Steel fabricators ask us for one machine that drills, taps and mills whole plates, flat bar and sections, in place of marking out and a radial drill. We need a gantry machining centre for them.

1. Work: plate to 4000 x 1500 mm and sections to 300 mm high, with the spindle reaching every point in one clamping. The bed carries 800 kg per square metre.
2. Cutting: 13 kW spindle, 4200 rpm, 9 kN drilling thrust, rigid tapping.
3. Tools: customers own BT40 holders with MAS P40T pull studs. 24 tools of up to 8 kg, changed without the operator. Coolant through the tool at 60 bar.
4. Customers' clamps fit 18 mm T-slots to DIN 650.
5. Rapid speeds: 30 m/min lengthwise, 20 across, 15 vertically.
6. Space: 9 x 5 m of floor including guarding and coolant tank. Nothing higher than 2.8 m at any point of travel. At most 7 t.
7. People work beside it. From full lengthwise speed it must stop within 100 mm once someone is detected in its path.
8. Chips and coolant must leave the bed without shovelling.
9. Supply: 400 V three-phase, fused at 63 A; air at 6 bar.
10. Volume: 20 machines a year. Works cost: 110,000 euros at most.
11. We are a welding and machine-building shop. None of our milling machines takes a piece as long as this bed, though we have the use of a slideway grinder. Bar reaches us in 6 m lengths. Two fitters build each machine.

## Design

**What has to move: the work or the gantry**

1. The gantry travels and the bed stands still. A 4 m table sliding under a fixed gantry sweeps about 8 m, which leaves 1 m of the 9 for tank, drive and guarding. It would also drive almost 5 t of work (6 m² x 800 kg). The moving gantry, saddle and head weigh an estimated 1950 kg, whatever lies on the bed.

2. Travels are 4800 mm in X, 1900 in Y and 480 in Z. Y covers 1630 mm of work and 270 more to reach the tool magazine. With a 150 mm tool, the tip rises to 400 mm above the bed.

**A 6 m bed that no mill here can take**

3. The bed is a weldment built round uncut 6 m bars. A casting needs a pattern that 20 machines a year would have to pay for, and it threatens the 7 t limit. Two 150 x 100 x 10 side members in S355 stand on twelve legs, each of two channels back to back. Nine laser-cut ribs tie them together.

4. Nine beams lie at 200 mm pitch, each a 70 x 19.5 mm cap on two 80 x 6 webs. With 9 kN at the middle of a 591 mm span, the moment is 9000 x 591 / 4 = 1.33 kN m. With I = 1.95 x 10⁶ mm⁴ that gives 47 N/mm², even if the ends are taken as free. C45 strips on spacers form the T-slots, so worn strips can be unscrewed.

5. After welding, the bed is stress relieved and straightened. Its rail seats, rack seats and beam tops carry 0.5 mm of stock and are ground in one setting. A row of 5 mm pins locates each axis rail, since a shoulder would need milling or planing.

6. Chips fall between the beams onto sloping pans and into a central trough. A 110 mm auger of 100 mm pitch turns at 14 rpm. Half full, it moves about 6 l/min. At 13 kW and 2 J/mm³ the spindle makes 0.39 l/min of solid steel, or roughly 4 l/min loose. Two wash pipes flush the gutters and pans.

**Driving both legs over 4.8 m**

7. X uses a rack and pinion on each leg. An 80 mm ball screw of 40 mm lead must turn at 750 rpm for 30 m/min, but at 4.8 m long whirl limits it to 15.1 x 72 x 10⁷ / 4800² = 472 rpm. Rails and racks sit on the bed's flanks, below the work, and the rim roofs the rack.

8. Each 7.96 N m servo drives through a 20:1 reducer to a pinion of 200 mm per turn: 7.96 x 20 x 2π / 0.2 x 0.9 = 4.5 kN, or 9 kN for the pair. At the 1.6-times torque limit the reducer gives 229 N m against its 260.

9. Three guide blocks carry each leg, at 63, 260 and 857 mm from the gantry's front. The spindle stands at 610, so drilling thrust acts inside the wheelbase.

**A beam loaded off its centre**

10. The spindle axis is 376 mm from the middle of the beam, so 9 kN twists it with 3.4 kN m. The beam is a closed S355 box, 500 mm high and 178 deep, with webs and diagonals inside. Its torsion constant is 4 x (165 x 482.5)² / 97.7 = 2.6 x 10⁸ mm⁴. Left open at the back it would have about 1.7 x 10⁶. The closed box's twist moves the spindle about 0.03 mm at mid-span; legs and guides add to that.

11. Y is short enough for a 40 x 20 ball screw on top of the beam. The 12.7 N m servo gives 3.6 kN. Full speed is 1000 rpm. With a root near 35 mm and 2 m unsupported, whirl limits it to about 1320 rpm.

12. The Z rails ride on the head and their blocks sit on the saddle. Rails on the saddle would need 480 + 346 = 826 mm, against a saddle 568 mm high. The Z servo stands between the rails, which keeps the machine low.

13. A 40 x 5 screw gives Z 9.0 kN at rated torque. The head's weight, about 2.7 kN, helps the feed. The 9 N m brake holds 11.3 kN at the screw.

**Spindle and tools within the price**

14. A 13 kW motor drives a cartridge spindle by toothed belt, 40 to 56 teeth. A built-in motor spindle costs more and goes away whole for repair. The belt turns 83 N m into 113 N m after losses, and 6000 rpm into 4286, limited to 4200.

15. Three 7014 angular-contact bearings take the thrust and a roller bearing guides the tail. Disc springs hold the tool with 8.5 kN. A 15 kN cylinder opens the gripper against 11.6 kN. The drawbar is hollow for coolant.

16. The magazine is a 24-fork disc on the gantry, so a change needs no trip to the end of the bed. At 360 mm radius the forks are 94 mm apart, leaving 31 mm between 63 mm holder flanges. Full, its tools have 192 x 0.36² = 25 kg m² of inertia; 55 N m starts them at 2.2 rad/s².

**Stopping for people**

17. Light barriers run about 200 mm ahead of the gantry in both directions, a laser scanner watches the operator's side and a railing runs along the other. Three rails would leave 366 mm between them, enough to climb through; its six leave at most 173 mm. Allowing 36 ms to react costs 18 mm. Peak drive force of 14.4 kN on 1950 kg then needs about 17 mm to brake, or an estimated 22 with the motors' own inertia. The scanner may react more slowly: 100 mm allows the whole chain 78 / 500 = 0.156 s, to be checked on the ordered units.

**Cables and hoses**

18. The cabinet rides on the gantry, so motor cables stay short. Mains, auxiliaries, coolant and air cross in the X chain. Y and Z chains serve the head, and the operator's console has its own rail and chain.

**Making**

- Ribs, pans, plates and guards: laser-cut and folded where needed, which requires no tooling at 20 a year. Guards are 2 and 3 mm sheet.
- Members, legs, ties and columns: sawn stock, then welded.
- Gantry legs, beam and head: welded, stress relieved, then ground on their seats. The head is bored for the cartridge.
- Spindle shaft: 16MnCr5, turned, hardened and ground. Cartridge and drawbar: 42CrMo4.
- Console track: drilled after welding through its own rail. An M8 screw in a 9 mm hole has only 0.5 mm each way, too little for separate drilling over 5920 mm.
- Bought: rails, racks, screws, motors, reducers, bearings, chains, pumps, forks and switchgear.

**Assembly and service**

1. Level the bed; fit auger, strips, rails and racks.
2. Run on the guide blocks, screw on the legs and lower the beam. Ream the leg dowels once the gantry runs square.
3. Lay in the X chain and fit the X drives; slotted plates set the mesh.
4. Build saddle, head and spindle on the bench, then hoist them on as one.
5. Add Y screw, magazine, cabinet, guards and the Y and Z chains.
6. Place console, tank and railing on site.

The cartridge leaves the head downward. Wear bars in the trough are tacked, to be ground out when worn.

**Check against the brief**

1. Work: reach met, 4800 x 1630 mm; height met, 400 mm with a 150 mm tool. Bed load: designed for 68 kN in all; to be tested.
2. Cutting: power, speed and Z thrust met by drive ratings; on Z only the head's weight is in hand. Stiffness and rigid tapping to be tested.
3. Tools: BT40 and 24 places met. Units in the coolant feed are rated for 60 bar or more, but 60 bar at the tool is missed: the pump's 8 l/min holds it only behind about 1.2 mm² of outlet (133 cm³/s at 110 m/s), and the drawn drill has a 4 mm bore. A larger pump must be sized for the customers' drills, with its starter and hose. Seals, grip on P40T studs, automatic changing, and forks with 8 kg tools, to be tested.
4. T-slots: met as drawn, 18 mm wide over a 30 x 12 mm foot, 30 deep; the width between the screwed strips is to be gauged along their length.
5. Rapids: 30, 20 and 15 m/min by drive speed; to be tested on Y because of its modest whirl margin, and on Z because its 40 mm screw turns at 3000 rpm.
6. Space: met, about 7.9 x 4.14 m and 2.47 m high with the head up. Mass: estimated 6 t dry; to be weighed.
7. Stopping: about 40 mm estimated; to be tested. Detecting people: missed at the railing's ends and under the light beams, both listed below.
8. Chips: auger capacity calculated; clearing to be tested.
9. Supply: met, with a 50 A main breaker and 6 bar air. The motors' 24.9 kW make 36 A before losses; the larger coolant pump will add to that, and the full draw is to be measured.
10. Cost: not costed; purchase prices and shop hours must be totalled against the 110,000 euros before release. Belt spindle, welded frame and bought drives serve it.
11. Shop limits: met by 6 m bars and ground seats; the two fitters' hours and lifts are still to be planned.

Weak spots, all still open; the two about detecting people must be cured before release, and the model still lacks their cures:
- Through holes above a beam need the work on packers; the free gaps are 130 mm wide. The packers aren't in the model yet; their height and places must be worked out.
- The single light beams, 1135 mm above the floor, can miss someone who stoops. The machine needs detection or guarding that also works below them without stopping for work 300 mm high, and the risk assessment must confirm it. To be worked out: what senses a body there, where it sits beside the work, and whether the gantry then stops before it presses.
- The railing leaves an opening at each end, roughly 0.7 m beside the tank and 1.3 m at the other end, and the light beams don't cover the strip behind it, where the gantry's housing passes. Both openings need gates with interlock switches that stop the gantry, and mesh must close the way over the tank, whose lid is only 0.26 m high. The console's button resets them, since it can't be reached from inside, over 2 m away across the bed. To be worked out: where gates and mesh meet the bed, clear of the sensor arms that run up to 0.15 m past its ends; the switches' wiring; how whoever presses the button knows that the strip is empty, since the gantry's housing, 1.8 m high, hides part of it from the console; and the railing's height and mesh, since an arm over or between the rails can reach the housing 0.7 m behind them, and the six rails can be climbed like a ladder.
- The chip basket holds about 30 l below the outlet pipe, so heavy milling means frequent emptying, every 7 or 8 minutes at 4 l/min. It needs a larger bin, unless the buyer agrees to that.
- Rubber pads on the Y and Z stops cushion only a slow touch. The overtravel switches trip only 10 mm before the pads, which full speed covers in 30 ms on Y and 40 ms on Z, too little to react and brake. Buffers sized for full speed must replace the pads.
- The cabinet back's six M6 screws and the Z bearing block's two dowels have little play; each may need hand fitting.

design.py (build123d, millimetres) builds the pieces and their assembly, and ends with product, the parts list, where each made piece names the folder of its shop programs. Its other words: bodies: what moves as one, the first standing still; joins: how the copies of a body hold; joints: a tree, each at 0 in the pose drawn; after: joints that move first; stops: copies that meet at the end of a range; couples: gears, screws, belts and cables; followers: pushed along until they touch; springs: their two ends; cables: drawn only; order: each copy with the way it comes from, and how far; show: about six seconds of the product at work; stands: false if it is held, hung or bolted down; mounted: what a wall, door or bench holds; bends: pressed aside as the other moves; carries: the load of its use; yearly: how many are made in a year; spec: the ratings, loads, sizes and flows of such a product; drives: what moves each axis; tools: tool points with their payload; unit: two parts of one bought reducer or screw. Part 1 of 7:

FILE: design.py
"""Moving-gantry drilling, tapping and milling centre: fixed slotted bed, BT40 spindle, 24-place disc magazine."""

import math
from collections import defaultdict, namedtuple
from contextlib import contextmanager

from build123d import *


# ---------------------------------------------------------------- sizes

# Bed. x runs from the chip end, y from the centre line, z from the floor.
BAR_LENGTH, BED_START = 6000, 30
BED_END, BED_MID = BED_START + BAR_LENGTH, BED_START + BAR_LENGTH / 2
BED_TOP, BED_SIDE, RIM_Y = 700, 885, 930
SIDE_W, SIDE_H, SIDE_WALL, SIDE_Z = 100, 150, 10, 430
BED_INSIDE = BED_SIDE - SIDE_W
BEAM_W, BEAM_CAP_T, BEAM_WEB_H, BEAM_WEB_T, BEAM_PITCH = 70, 19.5, 80, 6, 200
BEAM_HOLE_D, BEAM_HOLE_X = 8, 320
BEAM_YS = [BEAM_PITCH * k for k in range(-4, 5)]
BEAM_Z = BED_TOP - BEAM_CAP_T - BEAM_WEB_H
RIB_T, RIB_PITCH, RIB_TOP, RIB_BOTTOM = 10, 601, 675, 320
RIB_XS = [BED_MID + RIB_PITCH * k for k in range(-4, 5)]
END_T, END_BOTTOM, RIM_T, RIM_H = 10, 300, 10, 120
LEG, LEG_WALL, LEG_Y, FOOT_Z, FOOT_T, PAD_T, JACK_OFFSET = 200, 10, 745, 10, 25, 6, 55
LEG_XS = [BED_START + LEG / 2, *RIB_XS[1::2], BED_END - LEG / 2]
TIE, TIE_WALL, TIE_Z, TRACK_WALL = 80, 6, 100, 8
TIE_Y = LEG_Y - LEG / 2 - TIE / 2
STRIP_START, STRIP_LENGTH, STRIP_W, STRIP_H, STRIP_PITCH = 700, 4800, 26, 30, 120
T_SLOT, T_SLOT_UNDER, T_SLOT_LIP = 18, 30, 18  # T-slot 18 to DIN 650
WORK_Z, STRIP_SCREW_Y = BED_TOP + STRIP_H, 22
STOP_ROW_X, WORK_STOP_D, WORK_STOP_H, CLAMP_X = 4840, 45, 25, 5420
AUGER_Z, AUGER_D, AUGER_PITCH, FLIGHT_LENGTH, AUGER_TUBE, AUGER_WALL = 428, 110, 100, 1200, 33.7, 4
PIPE_D, PIPE_WALL, PIPE_LENGTH, PIPE_FLANGE_D, PIPE_FLANGE_T, PIPE_BOLTS = 127, 4, 285, 170, 6, 148
GASKET_T, GASKET_GAP = 2, 1.6  # squeezed by a fifth
TROUGH_R, PAN_EDGE, WEAR_BAR = PIPE_D / 2 - PIPE_WALL, 142, (45, 4)  # the trough is flush with the outlet
WASH, WASH_WALL, JET_D, JET_PITCH, JET_Z, RISER_D, RISER_BORE, RISER_L = 25, 2, 2, 200, 8, 21.3, 17.3, 180
WASH_Y = BED_SIDE - RIM_T - WASH / 2
TRAY_LENGTH, TRAY_Y, TRAY_W, TRAY_H, TRAY_Z, TRAY_SCREW = 1200, -923, 150, 80, 65, 60
TRAY_XS, TRAY_HOLE_D, TRAY_HOLE_PITCH = RIB_XS[:-1:2], 6, 150
CONSOLE_TRAY_XS = RIB_XS[4::2]

# Linear guides, size 35, on all axes
RAIL_W, RAIL_H, RAIL_PITCH, RAIL_SINK = 34, 29, 80, 12
BLOCK_W, BLOCK_L, GUIDE_H, BLOCK_HOLES = 70, 112, 55, 50
SEAT_W, STOP_H, BUFFER_T = 60, 22, 10
STOP_REACH = RAIL_W / 2 + BUFFER_T
RAIL_CBORE, SLEEVE_L, DOWEL_D = 14, 18, 12
RAIL_CAP_T = 3

# No mill here takes the large weldments. They are stress relieved and straightened, and their seats go under a slideway grinder in one setting;
# each rail is set against a row of pins, in place of a planed shoulder
GRIND, DATUM_PIN, DATUM_RISE, DATUM_EVERY = 0.5, (5, 16), 6, 5
SEAT_T = 16 - GRIND

# Overtravel: a switch passes 3 from its dog and trips 10 before the buffer
SWITCH_T, SWITCH_EYE, SWITCH_GAP, DOG, DOG_L, DOG_OFFSET = 12, 45, 3, 20, 55, 8
X_SWITCH, Y_SWITCH_Z, Z_SWITCH, HOME_PIN_X, CHEEK_WAY = (105, 672), 1380, (-165, 1560), 76, (45, 655)

# X axis: helical rack of module 2, pinion of 30 teeth
X_RANGE, X_RAIL_Y, X_RAIL_Z = (-2145, 2655), BED_SIDE + SEAT_T, 530
X_BUFFER_D, X_BUFFER_L, X_BUFFER_Z, STRIKERS, BUFFER_BLOCK = 50, 75, 598, (55, 955), (25, 60, 50)
X_BLOCKS = (63, 260, 857)
RACK_START, RACK_LENGTH, RACK_W, RACK_H, RACK_Z, RACK_PITCH = 210, 5400, 24, 22, 632, 125
PINION_LEAD, X_RATIO, PINION_X, PINION_WASHER_T = 200, 20, 460, 8
PINION_D = round(PINION_LEAD / math.pi, 2)
PINION_Z = RACK_Z - 32

# Gantry. Its x runs from the face that carries the doors.
GANTRY_X, GANTRY_DEPTH, GANTRY_TOP, GANTRY_BOTTOM, NEAR_Y, FAR_Y = 2235, 1010, 1800, 410, -1850, 1210
THICK, THIN = 3, 2  # the two sheet gauges
CHEEK_Y, CHEEK_T, CHEEK_Z = X_RAIL_Y + GUIDE_H - GRIND, 25, 470
CHEEK_DATUM_Z = X_RAIL_Z + BLOCK_W / 2 + DATUM_PIN[0] / 2
CHEEK_SEAT_H = CHEEK_DATUM_Z + DATUM_PIN[0] - CHEEK_Z
COLUMN_X, COLUMN_L, COLUMN_W, COLUMN_WALL, COLUMN_Z = 165, 300, 150, 10, 680
CAP_T, CAP_Y = 22 - GRIND, (905, 1185)
BRIDGE_Z, BRIDGE_TOP, BRIDGE_BACK, BRIDGE_FACE, BRIDGE_Y = 1195, 1695, 145, 323, (-1540, 1190)
FLOOR_T, FACE_T, BACK_T, TOP_T, WEB_T = 20, 16, 10, 15, 10
CAP_Z, CAP_SEAT_Y = BRIDGE_Z + GRIND - CAP_T, (CAP_Y[0] - 5, CAP_Y[1] + 5)
WEB_PITCH = 527
BRIDGE_INSIDE = (BRIDGE_FACE - FACE_T - BRIDGE_BACK - BACK_T, BRIDGE_TOP - TOP_T - BRIDGE_Z - FLOOR_T)
DRIVE_PLATE, DRIVE_PLATE_T, DRIVE_PLATE_HOLES, REDUCER_HOLES, REDUCER_NECK = 190, 15, 162, 118, 80
REDUCER_INPUT, PINION_SEAT = Vector(85, 0, -140), 70
FLOOR_WAY_X, FLOOR_WAY_Y = 75, sum(CAP_Y) / 2  # cables run down inside the columns

# Y axis and saddle
HEAD_Y, Y_RANGE, Y_LEAD, TOOL_CHANGE_Y = -20, (-1065, 835), 20, -1040
Y_RAIL_ZS, Y_RAIL_START, Y_RAIL_LENGTH, Y_BLOCK_OFFSET = (1270, 1620), -1355, 2440, 167  # the blocks' screws lie beside the head
Y_RAIL_X = BRIDGE_FACE + SEAT_T
SADDLE_X, SADDLE_T, SADDLE_W, SADDLE_Z, SADDLE_TOP = Y_RAIL_X + GUIDE_H, 30 - GRIND, 420, 1225, 1793
Y_SCREW_X, Y_DRIVE_END, Y_TAIL = 255, -1215, 890

# Ball screw ends, the same on Y and Z; nuts to DIN 69051; servo flange 100
SCREW_D, JOURNAL_D, STUB_D, SCREW_HEIGHT = 40, 30, 24, 52
Y_SCREW_Z = BRIDGE_TOP - GRIND + SCREW_HEIGHT
Y_SCREW_SEATS = (BRIDGE_Y[0], Y_DRIVE_END + 80), (Y_TAIL - 15, BRIDGE_Y[1])
NUT_D, NUT_FLANGE, NUT_FLATS, NUT_FLANGE_T, NUT_BOLTS, NUT_SEAT = 63, 93, 70, 14, 78, 58
THRUST_D, THRUST_W, THRUST_DEPTH = 62, 15, 26
BEARING_BLOCK_W, BEARING_BLOCK_H, BEARING_BLOCK_L, BEARING_BLOCK_HOLES, TAIL_BLOCK_L = 120, 100, 75, 94, 40
SERVO, SERVO_SPIGOT, SERVO_BOLTS, SERVO_SHAFT, SERVO_FLANGE_T, LANTERN_L = 100, 95, 115, 45, 10, 105
COUPLING_D, COUPLING_START, COUPLING_L = 56, 26, 64
TAIL_BEARING, NIP = (25, 52, 15), 0.1  # a cap stands off its housing by NIP, and so clamps the rings
SERVO_L = {"X": 200, "Y": 270, "Z": 240}
NUT_HOLES = [Vector(NUT_BOLTS / 2, 0, -NUT_FLANGE_T).rotate(Axis.Z, a) for a in (45, 90, 135, 225, 270, 315)]

# Z axis and head. The head's sizes run from the spindle's axis and gauge line.
NOSE_Z, Z_RANGE, Z_LEAD = 1000, (-200, 280), 5
SPINDLE_X = 610
Z_RAIL_X, Z_RAIL_OFFSET, Z_RAIL_LENGTH, Z_BLOCK_ZS = SADDLE_X + SADDLE_T + GUIDE_H - SPINDLE_X, 100, 920, (1503, 1737)
Z_SCREW_X, Z_SCREW_LENGTH, Z_NUT_Z = SADDLE_X + SADDLE_T + SCREW_HEIGHT - SPINDLE_X, 617, 375
HEAD_W, HEAD_WALL, HEAD_BOTTOM, HEAD_PLATE_T, HEAD_TOP, HEAD_FRONT, HEAD_REACH = 250, 12, 120, 35, 1100, 128, 330
RAIL_BAR_W, RAIL_BAR_T, HEAD_WEB_X, DECK_TOP, DECK_T, DECK_EYE = 50, 25 - GRIND, -82, 355, 20 - GRIND, 150
HEAD_BACK, HEAD_INSIDE = Z_RAIL_X + RAIL_BAR_T, HEAD_W - 2 * HEAD_WALL
MOTOR_OFFSET, MOTOR_W, MOTOR_L, MOTOR_BOLTS, MOTOR_SPIGOT, MOTOR_SHAFT, MOTOR_PLATE_T = 227, 180, 460, 215, 130, 38, 20
MOTOR_PLATE_HOLES, MOTOR_PULLEY_L, BELT_BOX_Z, COVER_Z = (90, 206), 55, 255, 380
CYLINDER_PLATE_T, CYLINDER_L, CYLINDER_SPIGOT, UNION_SPIGOT = 15, 150, 64, 30
CYLINDER_Z, DECK_SEAT_X, Z_NUT_SEAT = DECK_TOP + CYLINDER_PLATE_T, HEAD_WEB_X + WEB_T + 8, (Z_NUT_Z - 5, Z_NUT_Z + NUT_SEAT + 5)
DRAIN_D, DRAINS, TOOLING_HOLES = 9, (90, 98), (76, 110)
HEAD_WAY, HEAD_WAY_D, DECK_WAY_X, DECK_WAY_D = (45, 680), 50, 110, 24  # cable ways
DRAIN_WAY, DRAIN_WAY_D, VALVES_Z, NOZZLE_X = (45, 470), 26, 665, 45  # hose ways

# Spindle: BT40, taper 7:24
GAUGE_D, TAPER_L, NOSE_D, KEY_W, KEY_RADIUS, TOOL_L = 44.45, 65.4, 88.9, 16, 34, 150
TAPER_END_D = GAUGE_D - TAPER_L * 7 / 24
CARTRIDGE_D, FLANGE_D, FLANGE_Z, FLANGE_BOLTS, CAP_BOLTS = 140, 195, 102, 168, 125
RING_Z, FRONT_CAP_Z, CARTRIDGE_Z, CARTRIDGE_TOP = 10, 24, 34, 250
FLANGE_FLAT, RING_HOLE_D, KEY_LEAD_IN = 89, 4, 1
LAND, SLINGER_D, SLINGER_Z, GUTTER_D, PURGE_ANGLE, PULLEY_HUB_D, REAR_LIP = 3, 85, (18, 23), 108, 78, 86, 20  # seals of nose and tail
SHAFT_D, SEAT_D, RACE_W, FRONT_RACE_Z, REAR_RACE_Z = 70, 110, 20, 40, 224
PULLEY_SEAT_D, PULLEY_SEAT_Z, SHAFT_TOP, SPRING_BORE, SPRING_Z = 60, 258, 345, 35, 150
DRAWBAR_D, DRAWBAR_Z, DRAWBAR_TOP, DRAW_NUT_Z, DRAW_NUT_TOP, COOLANT_BORE = 16, 108, 358, 328, 372, 6
PULL_STUD_Z, CHAMBER_D, CHAMBER_Z = 101, 29, (72, 87)  # the gripper opens in the chamber
DRAW_NUT_FLATS, DRAWBAR_THREAD, SPINDLE_BORE, PULLEY_NUT_D, COLLAR_D, RELIEF = (30, 12), 38, 25, 55, 82, (3, 4)
DRAW_NUT_LOCK, DRAWBAR_BORE, TUBE_SEAT, CARTRIDGE_BORE = 23, 5.5, 40, CARTRIDGE_D + 0.04
PETAL_Z, PETAL_OPENING, GRIPPER_Z, GRIPPER_TOP, HOOK_Z, HOOK_D = 88, 0.9, 118, 135, (122, 127), (19, 22)
GRIPPER_D, DRAWBAR_STOP_Z, DRAWBAR_NECK = SPINDLE_BORE - 0.2, GRIPPER_TOP + 2, DRAWBAR_D + 1  # without a tool the gripper stops on this shoulder
PISTON_GAP, RELEASE, KNOCK_OUT, PISTON_D, PISTON_Z = 3, DRAWBAR_Z - PULL_STUD_Z, 0.5, 70, (60, 80)
SEAL_BORE, SEAL_ROOT, SEAL_GROOVE, SEAL_CORD, PILOT_L, TUBE_SEAL_Z = 10, 7.5, 2, 1.5, 12, 129  # O-rings 7.5 x 1.5, squeezed by a sixth
BELT_PITCH, BELT_W, MOTOR_TEETH, SPINDLE_TEETH, PULLEY_Z, PULLEY_W = 8, 21, 40, 56, 280, 30
GROOVE_R, GROOVE_DEPTH, GROOVE_FLARE, TOOTH_TIP_R = 2.6, 3.6, 6, 0.8  # HTD 8M to ISO 13050
PULLEY_KEY, PULLEY_KEY_Z, ENCODER_T = (14, 9, 40), 284, 12  # DIN 6885
KEYSEAT_DEPTH, KEYWAY_DEPTH, MOTOR_KEY_W, MOTOR_KEYWAY_DEPTH = 5.5, 3.8, 10, 3.3  # DIN 6885
BEARING_NUT_Z, PULLEY_SEAT_TOP = REAR_RACE_Z + RACE_W, PULLEY_Z + PULLEY_W + ENCODER_T - 2

# Magazine
POCKETS, POCKET_RADIUS, DISC_D, DISC_T, DISC_TOP, FORK_BOLTS = 24, 360, 630, 20, -27, (-62, 20)
FORK_TOP, FORK_SIDE, FORK_SPRING_T, HOLDER_D = -9, [(26, -76), (35, -50), (35, -24)], 1.5, 63
DISC_WINDOWS, DISC_WINDOW, DISC_PILOT = 12, ((100, 10), (232, 36)), 31.5
MAGAZINE_Y, MAGAZINE_SEAT = HEAD_Y + TOOL_CHANGE_Y - POCKET_RADIUS, 90
POST, POST_WALL, POST_Z, POST_TOP, POST_FOOT_T, ARM, ARM_FLANGE, ARM_FLANGE_T = 140, 8, 1023, 1520, 12, 120, 180, 20 - GRIND
ARM_Z, ARM_PAD_T = POST_TOP - ARM / 2 - 10, 20 - GRIND

# Cabinet and guards
CABINET_Y, DOOR_SEAM, DOOR_DEPTH, ROOF_TOP, ROOF_DEPTH, ROOF_Y = 1125, 640, 20, 1820, 315, (-1450, 1180)
DOORS = [(DOOR_SEAM, CABINET_Y), (0, DOOR_SEAM), (-DOOR_SEAM, 0), (-CABINET_Y, -DOOR_SEAM)]
VENT_Z, VENT_W, VENT_H, LATCH_Z, LATCH_INSET, ISOLATOR_Z = 1592, 120, 140, 1326, 57, 1440
LIP_HOLE_D, LIP_HOLE_PITCH, LIP_HOLE_INSET = 6, 125, 20
LIP, NEAR_CHAMFER, FAR_CHAMFER, CORNER_RETURN = 30, 75, 50, 25
DUCT_X, DUCT_W, DUCT_H, DUCT_START = 30, 200, 80, -650
DUCT_HOLES = [(100, -790), *[(40 + 30 * k, -895) for k in range(6)], (40, -945), (100, -920), (190, -945)]
SIDE_HOLES, PORTAL_HOLES, HEAD_COVER_HOLE = [(325, 1700), (325, 1260)], [(20, 40), (55, 40)], (-30, 840)
SEAL_W, SEAL_H = 12, 20.5  # the doors' seals, squeezed by an eighth
SERVICE_Y, SERVICE_Z, SERVICE_W, SERVICE_H = -1428, 1476, 510, 470
HATCH_X, HATCH_Z, HATCH_W, HATCH_H, WINDOW_W, WINDOW_H, WINDOW_R = 602, 1040, 405, 460, 290, 350, 70
BUTTON_XS, BUTTON_Z = (433, 721, 793), 681
HATCH_LATCHES, PANE_T = [(28 - HATCH_W / 2, s * 172) for s in (-1, 1)], 4
LATCH_L, LATCH_SQUARE, CAM_L, CAM_BITE, STEM_HOLE, DOOR_PIVOT, HATCH_PIVOT, LEAF_T = 18, 8, 34, 12, 22.5, (4, 7), (5, 6), 3
BAFFLE_Y, BAFFLE_Z, REAR_HATCH, REAR_HATCH_Y, REAR_HATCH_Z = -1560, (1300, 1660), (345, 440), -1378, 1440
END_WAY_X, END_WAY_Z, ROOF_WAY, TRUNK_WAY, LAMP = 75, 1740, (85, -800), (800, -1070), (42, 1148, 0)
HOSE_WAY, RESISTORS, ROOF_BOX = (85, -1300), ((157, -1549), (193, -1700)), (98, -1228)
WAYS = {"Hose trim": (70, 100, 20), "Trunk trim": (140, 90, 20)}  # cable ways
END_WAY, FLOOR_WAY, TOP_WAY, PORT_PITCH, ENTRY_RIM, ENTRY_T = (70, 90, 8), (84, 104, 8), (70, 130, 8), 20, 12, 6  # sealed cable entries
BOLT_D, BOLT_TRAVEL, BOLT_AT = 8, 10, (-43, 9)  # the window door's lock
GROMMET_HOLE, SERVICE_WAY, RECESS_WAY, EARTH_STUD, GUARD_X = 32, 30, (-110, -50), (110, -90), -105
RECESS_X, RECESS_Z, RECESS_W, RECESS_H, RECESS_DEPTH = 690, 840, 340, 240, 65  # the scanner's eye lies in the panel's plane
WALL_Z, CURTAIN_W, CURTAIN_Z, CURTAIN_T, CURTAIN_STRIPS, CURTAIN_SLIT = 1165, 1760, 800, 1.5, 22, 280
CURTAIN_TOP, CURTAIN_CLAMP, CURTAIN_GAP = 1191, 1177, 4
SENSOR_ARM, SENSOR_ARM_L, SENSOR_ARM_Y, SENSOR_ARM_Z = 50, 235, 1045, 1135
MAST_X, MAST_Y, MAST_SIZE, MAST_TOP, MAST_FOOT_T, MAST_ARM, MAST_WALL = 368, 145, (60, 90), 2110, 12, (80, 60), 5

# Cabinet units: width, height, depth, height above the floor, places across
SWITCHGEAR = {
    "Mains filter": (75, 250, 110, 1490, (1060,)),
    "Breakers": (160, 90, 80, 1580, (880,)),
    "Contactor": (55, 110, 120, 1570, (690, 755)),
    "Branch breakers": (160, 90, 80, 1370, (880,)),
    "Power supply": (70, 125, 120, 1350, (720,)),
    "Fuse module": (90, 90, 80, 1350, (305,)),
    "Spindle drive": (220, 340, 120, 1460, (470,)),
    "Safety controller": (90, 120, 115, 1540, (200,)),
    "Servo drive": (80, 260, 120, 1480, (-90, -200, -310, -420, -530)),
    "Motor starters": (135, 110, 110, 1500, (70,)),
    "Earth bar": (120, 50, 60, 1330, (-985,)),
    "Control PC": (200, 240, 90, 1470, (-780,)),
}
BOARD, BOARD_HOLES, BOARD_Y, BOARD_Z = (100, 60, 1.6), (90, 50), -985, 1540
BOARD_OUTPUTS, BOARD_INPUT_X, BOARD_SUPPLY_X = (-30, -10, 10, 30), -5, 30
MOUNTING_Y, MOUNTING_Z, STAND_OFF = 1112, (1262, 1652), 12
MOUNTING_X = BRIDGE_BACK - STAND_OFF - THICK

# Energy chains: width, height, outer radius
X_CHAIN, X_CHAIN_Y, X_LOOP, X_CHAIN_FIXED, TOW_X = (100, 45, 110), -915, 1520, 3200, 640
Y_CHAIN, Y_CHAIN_X, Y_CHAIN_FIXED = (130, 35, 112), 147, -645
Y_LOOP = 450
Z_CHAIN, Z_CHAIN_Y, Z_LOOP, Z_CHAIN_ENDS = (80, 35, 102), 170, 2228, (2040, 1900)
CHAIN_END_T, CHAIN_END_L, BASE_BOX_X = 6, 50, 3950
CONSOLE_CHAIN, CONSOLE_CHAIN_Y, CONSOLE_LOOP, CONSOLE_CHAIN_FIXED, CONSOLE_TOW = (50, 25, 63), 905, 5150, 3100, 65

# Console, on a rail of its own
CONSOLE_X, CONSOLE_RAIL_Z, CONSOLE_BLOCKS, CONSOLE_PLATE_T, SHELF_T = 4225, 245, 90, 12, 4
CONSOLE_Y, CONSOLE_Z, CONSOLE_W, CONSOLE_H, CONSOLE_DEPTH = 1290, 1220, 490, 352, 76
CONSOLE_POST, CONSOLE_POST_WALL, CONSOLE_BEND, CONSOLE_FLANGE_T, SHELF_DROP = 60.3, 4, 180, 10, 80

# Coolant tank
TANK_X, TANK_Y, TANK_Z, TANK_W, TANK_L, TANK_H = -428, -250, 50, 575, 1590, 210
BASKET_Y, BASKET, BASKET_H, BASKET_RIM = 18, 570, 215, 45
DECK_L, PUMP_X, SIEVE_W, BASKET_GUSSET, FOOT_GUSSET = 235, 130, 260, 45, (35, 45)
RETURN_WAY = (-20, -60)
TANK_FEET, HANDLE_L, HANDLE_OUT, HANDLE_D, HANDLE_BEND = (-680, 10, 700), 190, 38, 10, 16

# Railing
TUBE, TUBE_WALL, RAILING_X, RAILING_Y, BAY, BAYS, RETURN, RAIL_LEVELS = 33.7, 4, -610, -2555, 1538, 5, 770, (190, 392, 594, 796, 998, 1200)  # too close for a body to pass
SOCKET_D, SOCKET_START, SOCKET_END, BASE_T = 46, 23, 62, 8

# Metric threads: pitch, clearance hole, counterbore; cap head; button head
PITCH = {3: 0.5, 4: 0.7, 5: 0.8, 6: 1, 8: 1.25, 10: 1.5, 12: 1.75, 16: 2, 20: 2.5, 24: 3}
CLEARANCE = {3: 3.4, 4: 4.5, 5: 5.5, 6: 6.6, 8: 9, 10: 11, 12: 13.5, 16: 17.5}
COUNTERBORE = {4: 7.5, 5: 9.5, 6: 11, 8: 14.5, 10: 17.5, 12: 19.5}
CAP_HEAD = {3: 5.5, 4: 7, 5: 8.5, 6: 10, 8: 13, 10: 16, 12: 18, 16: 24}
BUTTON_HEAD = {4: 7.6, 5: 9.5, 6: 10.5}
CLINCH = {4: (5.4, 7.9, 2), 5: (6.4, 8.7, 2), 6: (8.7, 11, 4)}  # shank, body, height
SUNK_HEAD, THICKEST_WALL, WASHER_T = 2.24, 26, 4

# Materials and finishes
S235, S355, C45, DC01 = "mild steel S235", "structural steel S355", "steel C45", "steel DC01"
ALLOY, CASE_STEEL, ALUMINIUM, NBR = "alloy steel 42CrMo4", "case-hardening steel 16MnCr5", "aluminium 6061-T6", "rubber NBR"
GALVANISED = "galvanised steel DX51D"
GREY, BEAM_GREY, PAN_GREY, BLUE = "#4b4b4d paint", "#414143 paint", "#606062 paint", "#2f78c0 paint"
YELLOW, PALE, PALE_YELLOW, STEEL_GREY = "#d2d23c paint", "#d9d9d9 paint", "#b4b48c paint", "#6e7073 paint"
BLACK, RUBBER, FITTING, LACQUER = "black plastic", "black rubber", "#c4adb8 paint", "#1c1c1e paint"
DOOR_GREY, MOTOR_GREY, WHITE, BARE, BRASS = "#505052 paint", "#8a8c8e paint", "white plastic", "aluminium", "brass"
BRIGHT, BLACKENED, STAINLESS, ZINC = "steel", "blackened steel", "stainless steel", "zinc steel"

# ---------------------------------------------------------------- features

X, Y, Z, ORIGIN = Vector(1, 0, 0), Vector(0, 1, 0), Vector(0, 0, 1), Vector(0, 0, 0)
SIDES = (-1, 1)
CUT = Mode.SUBTRACT
ON_BASE = (Align.CENTER, Align.CENTER, Align.MIN)


def block(x0, x1, y0, y1, z0, z1, mode=Mode.ADD):
    """A box between three pairs of faces."""
    with Locations(((x0 + x1) / 2, (y0 + y1) / 2, (z0 + z1) / 2)):
        Box(abs(x1 - x0), abs(y1 - y0), abs(z1 - z0), mode=mode)


def rod(d, length, *starts, way=Z, mode=Mode.ADD):
    """Cylinders that run from their starts along a direction."""
    with Locations(*[Plane(start, z_dir=way) for start in starts or [ORIGIN]]):
        Cylinder(d / 2, length, align=ON_BASE, mode=mode)


def outline(points, plane=Plane.XY):
    """A sketch of one polygon; a third number rounds that corner."""
    with BuildSketch(plane) as sketch:
        Polygon(*[p[:2] for p in points], align=None)
        for p in points:
            if len(p) == 3:
                fillet(sketch.vertices().sort_by_distance((p[0], p[1], 0))[0], p[2])
    return sketch.sketch


def prism(points, depth, plane=Plane.XY, mode=Mode.ADD):
    """A polygon, extruded along its plane's normal."""
    extrude(outline(points, plane), depth, dir=plane.z_dir, mode=mode)


def corners(w, h, r=0, at=(0, 0)):
    """The corners of a rectangle about a point, rounded by r."""
    return [(at[0] + i * w / 2, at[1] + j * h / 2, *([r] if r else [])) for i, j in ((-1, -1), (1, -1), (1, 1), (-1, 1))]


def mirrored(half):
    """A polygon that is symmetric about its second axis."""
    return [*half, *[(-p[0], *p[1:]) for p in reversed(half)]]


def turned(profile, mode=Mode.ADD):
    """A profile of (diameter, z) points, revolved about z."""
    revolve(outline([(d / 2, z) for d, z in profile], Plane.XZ), Axis.Z, mode=mode)


def ring(outside, bore, z0, z1, edge=0):
    """A plain ring about z, with its four edges broken by edge."""
    if edge:
        turned([(bore + 2 * edge, z0), (outside - 2 * edge, z0), (outside, z0 + edge), (outside, z1 - edge),
                (outside - 2 * edge, z1), (bore + 2 * edge, z1), (bore, z1 - edge), (bore, z0 + edge)])
    else:
        turned([(bore, z0), (outside, z0), (outside, z1), (bore, z1)])


def hollow_section(w, h, wall, length, plane=Plane.YZ):
    """Rectangular tube, with an outer corner radius of one wall."""
    prism(corners(w, h, wall), length, plane)
    prism(corners(w - 2 * wall, h - 2 * wall), length, plane, CUT)


def angle_section(w, h, wall, length, plane=Plane.YZ):
    """Angle bar with its heel on the origin."""
    prism([(0, 0), (w, 0), (w, wall), (wall, wall), (wall, h), (0, h)], length, plane)


def folded(line, t, length, plane):
    """Sheet that is folded along a line of points, with the metal on the line's left and an inside radius of one thickness."""
    points = [Vector(*p) for p in line]
    ways = [(b - a).normalized() for a, b in zip(points, points[1:])]
    right, left = [], []
    for p, before, after in zip(points, [ways[0], *ways], [*ways, ways[-1]]):
        q = p + Z.cross(before + after) * (t / (1 + before.dot(after)))
        turn = before.cross(after).Z
        radii = ((), ()) if abs(turn) < 1e-9 else ((2 * t,), (t,)) if turn > 0 else ((t,), (2 * t,))
        right.append((p.X, p.Y, *radii[0]))
        left.append((q.X, q.Y, *radii[1]))
    prism(right + left[::-1], length, plane)


def flange(a, b, out, up, t, height):
    """A square flange along the outside corner line a to b, on a face that ends two thicknesses short of that line."""
    a, b, along = Vector(a), Vector(b), out.cross(up)
    start = a if (b - a).dot(along) > 0 else b
    folded([(-3 * t, 0), (0, 0), (0, height)], t, (b - a).length, Plane(start, x_dir=out, z_dir=along))


def pan(w, h, depth, t, plane):
    """A sheet with four flanges that rise along the plane's normal."""
    prism(corners(w - 4 * t, h - 4 * t), t, plane)
    for out, across, reach, half in ((plane.x_dir, plane.y_dir, w / 2, h / 2), (plane.y_dir, plane.x_dir, h / 2, w / 2)):
        for s in SIDES:
            middle = plane.origin + out * (s * reach)
            flange(middle - across * (half - 2 * t), middle + across * (half - 2 * t), out * s, plane.z_dir, t, depth)


def circle(d, count, z=0, start=0):
    """Points evenly spaced on a bolt circle about z."""
    return [Vector(d / 2, 0, z).rotate(Axis.Z, start + 360 * k / count) for k in range(count)]


def grid(centre, u, v):
    """Four points about a centre: plus and minus u, plus and minus v."""
    return [centre + u * i + v * j for i in SIDES for j in SIDES]


def row(first, step, count):
    """Points at an even pitch."""
    return [first + step * k for k in range(count)]


# ---------------------------------------------------------------- hole series
# Each screw is set once, in the order of assembly below, and leaves its holes in the pieces that it passes.

HOLES, THREADS = defaultdict(lambda: defaultdict(dict)), defaultdict(dict)


def fixing_holes(piece):
    """Cuts the clearance, counterbored, countersunk, reamed and tapped holes that the fasteners need in a piece."""
    for profile, spots in HOLES[piece].items():
        with BuildPart(mode=Mode.PRIVATE) as cutter:
            turned([(0, profile[0][1]), *profile, (0, profile[-1][1])])
        add([plane.location * cutter.part for plane in spots.values()], mode=CUT)


# ---------------------------------------------------------------- bed

def make_levelling_pad():
    with BuildPart() as part:
        prism(corners(LEG - 10, LEG - 10, 10), PAD_T)
        rod(18, PAD_T, *[Y * (s * JACK_OFFSET) + X * (s * JACK_OFFSET) for s in SIDES], mode=CUT)
    return part.part


def make_foot_plate():
    """Two M24 jack screws level the leg; the two plain holes take floor anchors."""
    with BuildPart() as part:
        prism(corners(LEG + 12, LEG + 12, 8), FOOT_T)
        rod(18, FOOT_T, *[Y * (s * JACK_OFFSET) + X * (s * JACK_OFFSET) for s in SIDES], mode=CUT)
        fixing_holes("Foot plate")
    return part.part


def make_leg_channel():
    with BuildPart() as part:
        prism(mirrored([(LEG / 2, 0), (LEG / 2, LEG / 2), (LEG / 2 - LEG_WALL, LEG / 2), (LEG / 2 - LEG_WALL, LEG_WALL)]), SIDE_Z - FOOT_Z - FOOT_T)
    return part.part


def make_long_tie():
    with BuildPart() as part:
        hollow_section(TIE, TIE, TIE_WALL, BAR_LENGTH)
        fixing_holes("Long tie")
    return part.part


def make_cross_tie():
    with BuildPart() as part:
        hollow_section(TIE, TIE, TIE_WALL, 2 * TIE_Y - TIE)
        fixing_holes("Cross tie")
    return part.part


def make_side_member():
    with BuildPart() as part:
        hollow_section(SIDE_W, SIDE_H, SIDE_WALL, BAR_LENGTH, Plane.YZ.offset(-BAR_LENGTH / 2))
        rod(RISER_D + 0.2, SIDE_H, (0, WASH_Y - BED_SIDE + SIDE_W / 2, -SIDE_H / 2), mode=CUT)
    return part.part


def make_wash_pipe():
    """Lies in the gutter; its jets flush that and the pan toward the auger. The end plates close it."""
    jets = row(Vector((JET_PITCH - BAR_LENGTH) / 2, -WASH / 2, JET_Z - WASH / 2), X * JET_PITCH, BAR_LENGTH // JET_PITCH)
    with BuildPart() as part:
        hollow_section(WASH, WASH, WASH_WALL, BAR_LENGTH, Plane.YZ.offset(-BAR_LENGTH / 2))
        rod(JET_D, WASH_WALL, *jets, way=Y, mode=CUT)
        rod(RISER_BORE, WASH_WALL, Z * (-WASH / 2), mode=CUT)
    return part.part


def make_wash_riser():
    with BuildPart() as part:
        ring(RISER_D, RISER_BORE, -RISER_L, 0)
    return part.part


def trough():
    """One half of the trough, from its floor up: three faces of an octagon about the auger."""
    flat = TROUGH_R * math.tan(math.radians(22.5))
    return [(flat, -TROUGH_R), (TROUGH_R, -flat)]


def make_cross_rib():
    """Notched for the nine beams, with ears that lie on the side members; the auger passes through its eye, which is flush with the trough."""
    notch, ledge, reach = BEAM_W / 2 + 0.2, SIDE_Z + SIDE_H - AUGER_Z, BEAM_YS[-1] + BEAM_W / 2 + RIB_T
    with BuildPart() as part:
        prism(mirrored([(250, RIB_BOTTOM - AUGER_Z), (LEG_Y - LEG / 2 - 5, SIDE_Z - AUGER_Z), (BED_INSIDE, SIDE_Z - AUGER_Z),
                        (BED_INSIDE, ledge), (reach, ledge), (reach, RIB_TOP - AUGER_Z)]), RIB_T, Plane.YZ)
        for y in BEAM_YS:
            block(0, RIB_T, y - notch, y + notch, BEAM_Z - AUGER_Z, BED_TOP - AUGER_Z, CUT)
        prism(mirrored([*trough(), (TROUGH_R, TROUGH_R, TROUGH_R - 10)]), RIB_T, Plane.YZ, CUT)
    return part.part


def make_chip_pan():
    with BuildPart() as part:
        folded(mirrored([(BED_INSIDE - 0.7, PAN_EDGE), *trough()[::-1]]), THICK, RIB_PITCH - RIB_T, Plane.YZ)
    return part.part


def make_wear_bar():
    """Three line the trough from end to end, and the auger runs on them. They are tacked, to be ground out when worn."""
    with BuildPart() as part:
        block(0, BAR_LENGTH, -WEAR_BAR[0] / 2, WEAR_BAR[0] / 2, -TROUGH_R, WEAR_BAR[1] - TROUGH_R)
    return part.part


def make_end_plate():
    """The same at both ends: the outlet pipe on one, the auger's gear motor on the other."""
    leg = LEG_Y + LEG / 2
    with BuildPart() as part:
        prism(mirrored([(leg, END_BOTTOM - AUGER_Z), (leg, SIDE_Z - AUGER_Z), (BED_SIDE, SIDE_Z - AUGER_Z), (BED_SIDE, BED_TOP - RIM_T - AUGER_Z)]), END_T, Plane.YZ)
        rod(PIPE_D - 2 * PIPE_WALL, END_T, way=X, mode=CUT)
        fixing_holes("End plate")
    return part.part


def make_end_rim():
    with BuildPart() as part:
        Box(BED_START, 2 * RIM_Y, RIM_T, align=ON_BASE)
    return part.part


def make_bed_beam():
    """The flat bar on top of two webs, into which the slot's strips are screwed."""
    with BuildPart() as part:
        block(0, BAR_LENGTH, -BEAM_W / 2, BEAM_W / 2, -BEAM_CAP_T, 0)
        rod(BEAM_HOLE_D, BEAM_CAP_T, X * BEAM_HOLE_X, X * (BAR_LENGTH - BEAM_HOLE_X), way=-Z, mode=CUT)
        fixing_holes("Bed beam")
    return part.part


def make_beam_web():
    with BuildPart() as part:
        block(0, BAR_LENGTH, -BEAM_WEB_T / 2, BEAM_WEB_T / 2, 0, BEAM_WEB_H)
    return part.part


def make_rim_angle():
    """Keeps the coolant in and roofs the rack."""
    with BuildPart() as part:
        angle_section(RIM_Y - BED_SIDE + RIM_T, RIM_H, RIM_T, BAR_LENGTH)
    return part.part


def rail_seat(piece, length, width, t):
    """A bar along x, ground to z = 0 after welding."""
    with BuildPart() as part:
        block(0, length, -width / 2, width / 2, -t, 0)
        fixing_holes(piece)
    return part.part


def make_x_rail_seat():
    return rail_seat("X rail seat", BAR_LENGTH, SEAT_W, SEAT_T)


def make_rack_seat():
    with BuildPart() as part:
        block(-RACK_LENGTH / 2, RACK_LENGTH / 2, -SEAT_T, 0, 0, 25)
        fixing_holes("Rack seat")
    return part.part


def make_console_track():
    """Its holes are drilled after welding, through the rail that it will carry, and then tapped."""
    with BuildPart() as part:
        hollow_section(BED_SIDE - LEG_Y - LEG / 2, SEAT_W, TRACK_WALL, BAR_LENGTH)
        fixing_holes("Console track")
    return part.part


def make_tray_bracket():
    with BuildPart() as part:
        angle_section(40, 25, 5, TRAY_W + 15)
        fixing_holes("Tray bracket")
    return part.part


def make_chain_tray():
    with BuildPart() as part:
        folded(mirrored([(-TRAY_W / 2, TRAY_H), (-TRAY_W / 2, 0)]), THICK, TRAY_LENGTH, Plane.YZ.offset(-TRAY_LENGTH / 2))
        first = Vector((TRAY_HOLE_PITCH - TRAY_LENGTH) / 2, -TRAY_W / 2, TRAY_H / 2)
        rod(TRAY_HOLE_D, TRAY_W, *row(first, X * TRAY_HOLE_PITCH, TRAY_LENGTH // TRAY_HOLE_PITCH), way=Y, mode=CUT)
        fixing_holes("Chain tray")
    return part.part


def make_slot_spacer():
    with BuildPart() as part:
        block(0, STRIP_LENGTH, T_SLOT_UNDER / 2, T_SLOT / 2 + STRIP_W, 0, STRIP_H - T_SLOT_LIP)
        fixing_holes("Slot spacer")
    return part.part


def make_slot_strip():
    """Two of these on their spacers make a T-slot 18 to DIN 650; the origin is on the slot's centre line."""
    with BuildPart() as part:
        block(0, STRIP_LENGTH, T_SLOT / 2, T_SLOT / 2 + STRIP_W, STRIP_H - T_SLOT_LIP, STRIP_H)
        fixing_holes("Slot strip")
    return part.part


def make_work_stop():
    with BuildPart() as part:
        ring(WORK_STOP_D, CLEARANCE[16], 0, WORK_STOP_H, 1)
    return part.part


def make_t_nut():
    with BuildPart() as part:
        prism(mirrored([(14, 2), (14, 12), (8.85, 12), (8.85, 22)]), 28, Plane.YZ.offset(-14))
        fixing_holes("T-nut")
    return part.part


def make_column_clamp():
    with BuildPart() as part:
        block(-30, 95, -25, 25, 0, 18)
        prism([(-30, -15), (-20, -25), (20, -25), (30, -15), (30, 15), (20, 25), (-20, 25), (-30, 15)], 135)
        rod(42, 30, Z * 135)
        rod(12, 70, (10, 0, 152), way=Vector(1, 0, 0.3))
        rod(22, 50, (65, 0, 168.5), way=Vector(1, 0, 0.3))
        fixing_holes("Column clamp")
    return part.part


def make_outlet_flange():
    with BuildPart() as part:
        ring(PIPE_FLANGE_D, PIPE_D - 2 * PIPE_WALL, 0, PIPE_FLANGE_T)
        fixing_holes("Outlet flange")
    return part.part


def make_flange_gasket():
    with BuildPart() as part:
        ring(PIPE_FLANGE_D, PIPE_D - 2 * PIPE_WALL, 0, GASKET_T)
        rod(CLEARANCE[8], GASKET_T, *circle(PIPE_BOLTS, 4, 0, 45), mode=CUT)
    return part.part


def make_outlet_pipe():
    with BuildPart() as part:
        ring(PIPE_D, PIPE_D - 2 * PIPE_WALL, 0, PIPE_LENGTH)
    return part.part


def make_auger_tube():
    with BuildPart() as part:
        ring(AUGER_TUBE, AUGER_TUBE - 2 * AUGER_WALL, 0, BAR_LENGTH)
        fixing_holes("Auger tube")
    return part.part


def make_auger_flight():
    with BuildPart() as part:
        with BuildSketch(Plane.XZ) as section:
            with Locations(((AUGER_D + AUGER_TUBE) / 4 + 0.05, 0)):
                Rectangle((AUGER_D - AUGER_TUBE) / 2 - 0.1, 5)
        with BuildLine() as path:
            Helix(AUGER_PITCH, FLIGHT_LENGTH - 1, AUGER_D / 2)
        sweep(section.sketch, path.line, is_frenet=True)
    return part.part


def make_auger_gear_motor():
    with BuildPart() as part:
        rod(PIPE_FLANGE_D, 10)
        prism(corners(86, 86, 15), 125)
        rod(60, 50, (0, 40, 75), way=Y)
        rod(115, 230, (0, 90, 75), way=Y)
        block(50, 80, 130, 210, 43, 107)
        rod(40, 60, mode=CUT)
        fixing_holes("Auger gear motor")
    return part.part


def make_auger_drive_shaft():
    with BuildPart() as part:
        turned([(0, -100), (23.5, -100), (25.5, -99), (25.5, -40), (34, -40), (34, 0), (39.9, 0), (39.9, 59.9), (0, 59.9)])
        fixing_holes("Auger drive shaft")
    return part.part


def make_pressure_pump():
    with BuildPart() as part:
        block(-35, 35, -110, 110, 0, 6)
        block(-40, 40, -85, 85, 6, 125)
        rod(44, 55, (-40, 30, 70), way=-X)
        rod(24, 30, (-40, -35, 70), way=-X)
        rod(110, 170, (40, 0, 75), way=X)
        fixing_holes("Pressure pump")
    return part.part


# ---------------------------------------------------------------- linear guides

def rail_section(play=0):
    half = [(17, 0), (17, 8), (13, 12), (13, 17), (17, 21), (17, 27), (15, RAIL_H)]
    return mirrored([(y + play, z + play * (z > 25) - play * (z == 21)) for y, z in half])


def rail_holes(length):
    """Where a rail's screws stand, from its start."""
    count = int((length - 40) // RAIL_PITCH) + 1
    return [(length - RAIL_PITCH * (count - 1)) / 2 + RAIL_PITCH * k for k in range(count)]


def guide_rail(length):
    with BuildPart() as part:
        prism(rail_section(), length, Plane.YZ)
        rod(CLEARANCE[8], RAIL_H, *[X * x for x in rail_holes(length)], mode=CUT)
        rod(RAIL_CBORE, RAIL_SINK, *[(x, 0, RAIL_H - RAIL_SINK) for x in rail_holes(length)], mode=CUT)
    return part.part


def make_bed_rail():
    return guide_rail(BAR_LENGTH)


def make_y_rail():
    return guide_rail(Y_RAIL_LENGTH)


def make_z_rail():
    return guide_rail(Z_RAIL_LENGTH)


def make_guide_block():
    with BuildPart() as part:
        block(-40, 40, -BLOCK_W / 2, BLOCK_W / 2, 7.5, GUIDE_H)
        block(-BLOCK_L / 2, BLOCK_L / 2, 1 - BLOCK_W / 2, BLOCK_W / 2 - 1, 7.5, GUIDE_H - 2)
        prism(rail_section(0.04), BLOCK_L, Plane.YZ.offset(-BLOCK_L / 2), CUT)
        fixing_holes("Guide block")
    return part.part


def make_rail_stop():
    with BuildPart() as part:
        Box(RAIL_W, RAIL_W, STOP_H, align=ON_BASE)
        fixing_holes("Rail stop")
    return part.part


def make_rail_cap():
    """Plugs a screw's counterbore flush, for the blocks' wipers."""
    with BuildPart() as part:
        rod(RAIL_CBORE, RAIL_CAP_T, way=-Z)
    return part.part


def make_buffer_block():
    """On the bed it carries an X buffer, on a cheek it strikes one."""
    t, reach, height = BUFFER_BLOCK
    with BuildPart() as part:
        block(-t / 2, t / 2, 0, reach, -height / 2, height / 2)
        fixing_holes("Buffer block")
    return part.part


def make_x_buffer():
    """Each pair takes the gantry from full speed, 300 J, in 50 of stroke."""
    with BuildPart() as part:
        turned([(0, -20), (10, -20), (10, 0), (X_BUFFER_D, 0), (X_BUFFER_D, X_BUFFER_L - 5), (X_BUFFER_D - 10, X_BUFFER_L), (0, X_BUFFER_L)])
    return part.part


def make_stop_sleeve():
    """Keys a stop to the rail's counterbore, and takes the drive's full thrust in shear."""
    d, bore = RAIL_CBORE - 0.04, CLEARANCE[8]
    with BuildPart() as part:
        turned([(bore, 0), (d - 1, 0), (d, 0.5), (d, SLEEVE_L - 0.5), (d - 1, SLEEVE_L), (bore, SLEEVE_L)])
    return part.part


def make_trip_dog():
    with BuildPart() as part:
        Box(DOG, DOG, DOG_L, align=ON_BASE)
    return part.part


def make_buffer():
    with BuildPart() as part:
        prism(corners(RAIL_W - 4, STOP_H - 4, 3), BUFFER_T, Plane.YZ)
    return part.part


def make_rack():  # teeth down; drawn to its pitch line, and as one length
    with BuildPart() as part:
        block(-RACK_LENGTH / 2, RACK_LENGTH / 2, 0, RACK_W, 0, RACK_H)
        fixing_holes("Rack")
    return part.part


# ---------------------------------------------------------------- coolant tank

def make_tank_tub():
    with BuildPart() as part:
        folded(mirrored([(LIP - TANK_W / 2, TANK_H), (-TANK_W / 2, TANK_H), (-TANK_W / 2, 0)]), THICK, TANK_L, Plane.XZ.offset(-TANK_L / 2))
        fixing_holes("Tank tub")
    return part.part


def make_tank_end():
    with BuildPart() as part:
        prism(corners(TANK_W, TANK_H, 2 * THICK), THICK, Plane.XZ.offset(-THICK / 2))
    return part.part


def make_tank_lid():
    """Its lips hang over the tub's long sides."""
    half = TANK_W / 2 + 2 * THICK + 1
    with BuildPart() as part:
        folded(mirrored([(half, -18), (half, THICK)]), THICK, BASKET_Y - BASKET / 2 - 5 - TANK_Y + TANK_L / 2, Plane.XZ)
        fixing_holes("Tank lid")
    return part.part


def make_pump_deck():
    with BuildPart() as part:
        prism(corners(TANK_W, DECK_L, 5), THICK)
        rod(72, THICK, X * PUMP_X, mode=CUT)
        rod(14, THICK, RETURN_WAY, mode=CUT)
        fixing_holes("Pump deck")
    return part.part

def make_basket():
    """Its floor is a frame for the two sieves; the far wall is notched for the outlet pipe."""
    with BuildPart() as part:
        folded(mirrored([(-BASKET / 2, BASKET_H), (-BASKET / 2, 0)]), THICK, BASKET - 2 * THICK, Plane.XZ.offset(THICK - BASKET / 2))
        prism(corners(BASKET - 2 * BASKET_RIM, BASKET - 2 * BASKET_RIM, 10), THICK, mode=CUT)
        prism(corners(PIPE_D + 20, 240, 30, (-BASKET_Y, BASKET_H)), 10, Plane.YZ.offset(BASKET / 2 - 8), CUT)
        fixing_holes("Basket")
    return part.part


def make_basket_side():
    with BuildPart() as part:
        prism(corners(BASKET, BASKET_H, 2 * THICK), THICK, Plane.XZ.offset(-THICK / 2))
        rod(8, THICK, *[(s * 80, -THICK / 2, 0) for s in SIDES], way=Y, mode=CUT)
    return part.part


def gusset(w, h):
    with BuildPart() as part:
        prism([(4, 0), (w, 0), (w, 5), (5, h), (0, h), (0, 4)], THICK)
    return part.part


def make_basket_gusset():
    return gusset(BASKET_GUSSET, BASKET_GUSSET)


def make_foot_gusset():
    return gusset(*FOOT_GUSSET)


def make_sieve():
    with BuildPart() as part:
        prism(corners(SIEVE_W, 2 * SIEVE_W, 5), THIN)
        fixing_holes("Sieve")
    return part.part


def make_handle():
    with BuildPart() as part:
        with BuildLine():
            FilletPolyline((-HANDLE_L / 2, 0), (-HANDLE_L / 2, -HANDLE_OUT), (HANDLE_L / 2, -HANDLE_OUT), (HANDLE_L / 2, 0), radius=HANDLE_BEND)
        with BuildSketch(Plane.XZ):
            with Locations((-HANDLE_L / 2, 0)):
                Circle(HANDLE_D / 2)
        sweep()
    return part.part


def make_tank_bracket():
    with BuildPart() as part:
        angle_section(40, 50, 5, 70, Plane.YZ.offset(-35))
        fixing_holes("Tank bracket")
    return part.part


def make_tank_foot():
    with BuildPart() as part:
        turned([(0, 0), (30, 0), (30, 10), (16, 18), (10, 18), (10, 85), (0, 85)])
    return part.part


def make_coolant_pump():
    with BuildPart() as part:
        turned([(0, -170), (70, -170), (70, -130), (40, -120), (40, 0), (125, 0), (125, 8), (70, 8), (70, 50), (88, 55), (88, 135), (94, 135), (94, 170), (70, 182), (0, 182)])
        rod(26, 45, (0, 30, 32), way=Y)
        rod(30, 45, (30, 0, 32), way=X)
        fixing_holes("Coolant pump")
    return part.part


def make_coolant_filter():
    with BuildPart() as part:
        block(-22, 22, -45, 45, 0, 5)
        block(-20, 20, -20, 20, 5, 95)
        rod(36, 175, (0, -20, 100), way=Y)
        rod(48, 22, *[(0, y, 100) for y in (25, 75, 120)], way=Y)
        rod(46, 215, (0, 100, -125))
        fixing_holes("Coolant filter")
    return part.part


# ---------------------------------------------------------------- railing

def railing_tube(length):
    with BuildPart() as part:
        ring(TUBE, TUBE - 2 * TUBE_WALL, 0, length)
    return part.part


def make_railing_post():
    return railing_tube(RAIL_LEVELS[-1] - SOCKET_START - BASE_T)


def make_long_rail():
    return railing_tube(BAY - 2 * SOCKET_START)


def make_short_rail():
    return railing_tube(RETURN - 2 * SOCKET_START)


def tube_fitting(*ways):
    """A cast clamp fitting with a grub screw in each socket. Without a socket that points down, it slides over the post."""
    with BuildPart() as part:
        if -Z in ways:
            Sphere(SOCKET_D / 2 + 1)
        else:
            Cylinder(SOCKET_D / 2 + 1, SOCKET_D + 8)
        for way in ways:
            rod(SOCKET_D, SOCKET_END, way=way)
            rod(16, SOCKET_D / 2 + 4, way * (SOCKET_END - 15), way=Y if way == -Z else -Z)
        for way in ways:
            rod(TUBE, SOCKET_END, way * SOCKET_START, way=way, mode=CUT)
        if -Z not in ways:
            Cylinder(TUBE / 2, 2 * SOCKET_D, mode=CUT)
    return part.part


def make_top_tee():
    return tube_fitting(X, -X, -Z)


def make_rail_cross():
    return tube_fitting(X, -X)


def make_top_corner():
    return tube_fitting(X, Y, -Z)


def make_rail_corner():
    return tube_fitting(X, Y)


def make_top_elbow():
    return tube_fitting(-Y, -Z)


def make_rail_tee():
    return tube_fitting(-Y)


def make_base_flange():
    with BuildPart() as part:
        with BuildSketch():
            Ellipse(68, 40)
            with GridLocations(98, 1, 2, 1):
                Circle(7, mode=CUT)
        extrude(amount=BASE_T)
        ring(SOCKET_D + 2, TUBE, BASE_T, 85)
    return part.part


# ---------------------------------------------------------------- gantry frame

def cheek(piece, side):
    """A leg's main plate, which carries the X drive. Its ground seat lies on three guide blocks, with a pin on top of each."""
    top, end, inner = CAP_Z - CHEEK_Z, GANTRY_DEPTH - THICK, -side * CHEEK_T / 2
    with BuildPart() as part:
        prism([(THICK, 0), (end, 0), (end, 170), (640, 270, 300), (400, 390, 200), (BRIDGE_FACE, 630), (BRIDGE_FACE, top), (THICK, top)], CHEEK_T, Plane.XZ.offset(-CHEEK_T / 2))
        block(THICK, end, inner, inner + side * GRIND, 0, CHEEK_SEAT_H, CUT)
        rod(REDUCER_NECK + 20, CHEEK_T, (PINION_X, -CHEEK_T / 2, PINION_Z - CHEEK_Z), way=Y, mode=CUT)
        rod(12, CHEEK_T, (CHEEK_WAY[0], -CHEEK_T / 2, CHEEK_WAY[1] - CHEEK_Z), way=Y, mode=CUT)
        fixing_holes(piece)
    return part.part


def make_near_cheek():
    return cheek("Near cheek", -1)


def make_far_cheek():
    return cheek("Far cheek", 1)


def make_column():
    with BuildPart() as part:
        hollow_section(COLUMN_L, COLUMN_W, COLUMN_WALL, CAP_Z - COLUMN_Z, Plane.XY)
    return part.part


def make_column_cap():
    half_x, half_y = (BRIDGE_FACE - THICK) / 2, (CAP_Y[1] - CAP_Y[0]) / 2
    with BuildPart() as part:
        prism(mirrored([(half_x - 30, -half_y), (half_x, 30 - half_y), (half_x, half_y - 30), (half_x - 30, half_y)]), CAP_T)
        prism(corners(*FLOOR_WAY, (FLOOR_WAY_X - THICK - half_x, 0)), CAP_T, mode=CUT)
        fixing_holes("Column cap")
    return part.part


def make_arm_pad():
    """Takes a knock on the sensor arm into the column; the sensor's cable lies in its slot."""
    with BuildPart() as part:
        prism(mirrored([(7, 10), (7, -30), (45, -30), (45, 30)]), COLUMN_X - COLUMN_L / 2 - THICK)
        fixing_holes("Arm pad")
    return part.part


def dowel_pin(d, length):
    with BuildPart() as part:
        turned([(0, 0), (0.8 * d, 0), (d, d / 10), (d, length - d / 10), (0.8 * d, length), (0, length)])
    return part.part


def make_dowel():
    return dowel_pin(DOWEL_D, 40)


def make_short_dowel():
    return dowel_pin(DOWEL_D, 30)


def make_datum_pin():
    return dowel_pin(*DATUM_PIN)


def make_bridge_floor():
    """The bottom flange of the box beam, and the cabinet's floor. Two ground seats take the legs."""
    near, far = BRIDGE_Y
    with BuildPart() as part:
        prism([(THICK, near), (BRIDGE_FACE, near), (BRIDGE_FACE, far), (THICK + 35, far), (THICK, far - 35)], FLOOR_T)
        for s in SIDES:
            prism(corners(*FLOOR_WAY, (FLOOR_WAY_X, s * FLOOR_WAY_Y)), FLOOR_T, mode=CUT)
            block(THICK, BRIDGE_FACE, s * CAP_SEAT_Y[0], s * CAP_SEAT_Y[1], 0, GRIND, CUT)
        fixing_holes("Bridge floor")
    return part.part


def make_bridge_face():
    with BuildPart() as part:
        block(0, FACE_T, *BRIDGE_Y, 0, BRIDGE_INSIDE[1])
        fixing_holes("Bridge face")
    return part.part


def make_bridge_back():
    """Closes the box, and is the cabinet's rear wall."""
    with BuildPart() as part:
        block(0, BACK_T, *BRIDGE_Y, 0, BRIDGE_INSIDE[1])
        fixing_holes("Bridge back")
    return part.part


def make_bridge_top():
    """The seats of the Y screw's two blocks are ground in one setting with the rails' seats."""
    with BuildPart() as part:
        block(0, BRIDGE_FACE - BRIDGE_BACK, *BRIDGE_Y, 0, TOP_T)
        for y0, y1 in Y_SCREW_SEATS:
            block(0, BRIDGE_FACE - BRIDGE_BACK, y0, y1, TOP_T - GRIND, TOP_T, CUT)
        fixing_holes("Bridge top")
    return part.part


def make_bridge_web():
    with BuildPart() as part:
        prism(corners(*BRIDGE_INSIDE), WEB_T, Plane.XZ.offset(-WEB_T / 2))
        prism(corners(60, 200, 25), WEB_T, Plane.XZ.offset(-WEB_T / 2), CUT)
    return part.part


def make_bridge_diagonal():
    with BuildPart() as part:
        prism(corners(BRIDGE_INSIDE[0], 670), WEB_T, Plane.XY.offset(-WEB_T / 2))
        rod(60, WEB_T, *[(0, y, -WEB_T / 2) for y in (-200, 0, 200)], mode=CUT)
    return part.part


def make_y_rail_seat():
    return rail_seat("Y rail seat", Y_RAIL_LENGTH, SEAT_W, SEAT_T)


def make_magazine_pad():
    with BuildPart() as part:
        prism(corners(ARM_FLANGE + 10, ARM_FLANGE + 40, 8), ARM_PAD_T, Plane.YZ)
        fixing_holes("Magazine pad")
    return part.part


def make_tow_bracket():
    """Hangs from the near leg and tows the X chain."""
    with BuildPart() as part:
        folded([(0, 240), (0, 0), (120, 0)], 5, 120, Plane.YZ.offset(-60))
        fixing_holes("Tow bracket")
    return part.part


# ---------------------------------------------------------------- X drives

def make_drive_plate():
    """Its upright slots set the pinion's mesh."""
    with BuildPart() as part:
        with BuildSketch():
            RectangleRounded(DRIVE_PLATE + 10, DRIVE_PLATE + 10, 8)
            Circle(REDUCER_NECK / 2, mode=CUT)
            with GridLocations(DRIVE_PLATE_HOLES, DRIVE_PLATE_HOLES, 2, 2):
                SlotOverall(17, CLEARANCE[10], rotation=90, mode=CUT)
        extrude(amount=DRIVE_PLATE_T)
        fixing_holes("Drive plate")
    return part.part


def make_reducer():
    with BuildPart() as part:
        prism(corners(140, 140, 12), 12, Plane.XY.offset(-12))
        rod(REDUCER_NECK - 0.04, 55)
        rod(SERVO, -REDUCER_INPUT.Z, way=-Z)
        block(-SERVO / 2, REDUCER_INPUT.X, -SERVO / 2, SERVO / 2, REDUCER_INPUT.Z - SERVO / 2, REDUCER_INPUT.Z + SERVO / 2)
        rod(50.1, 215.1, Z * 55, way=-Z, mode=CUT)
        rod(40.1, REDUCER_INPUT.X, REDUCER_INPUT, way=-X, mode=CUT)
        rod(SERVO_SPIGOT + 0.04, 4, REDUCER_INPUT, way=-X, mode=CUT)
        fixing_holes("Reducer")
    return part.part


def make_reducer_output():
    with BuildPart() as part:
        turned([(0, -160), (50, -160), (50, 56), (45, 56), (45, PINION_SEAT), (32, PINION_SEAT), (32, PINION_SEAT + RACK_W - 0.5), (0, PINION_SEAT + RACK_W - 0.5)])
        block(-5, 5, 10, 19, PINION_SEAT, PINION_SEAT + RACK_W - 2)
        fixing_holes("Reducer output")
    return part.part
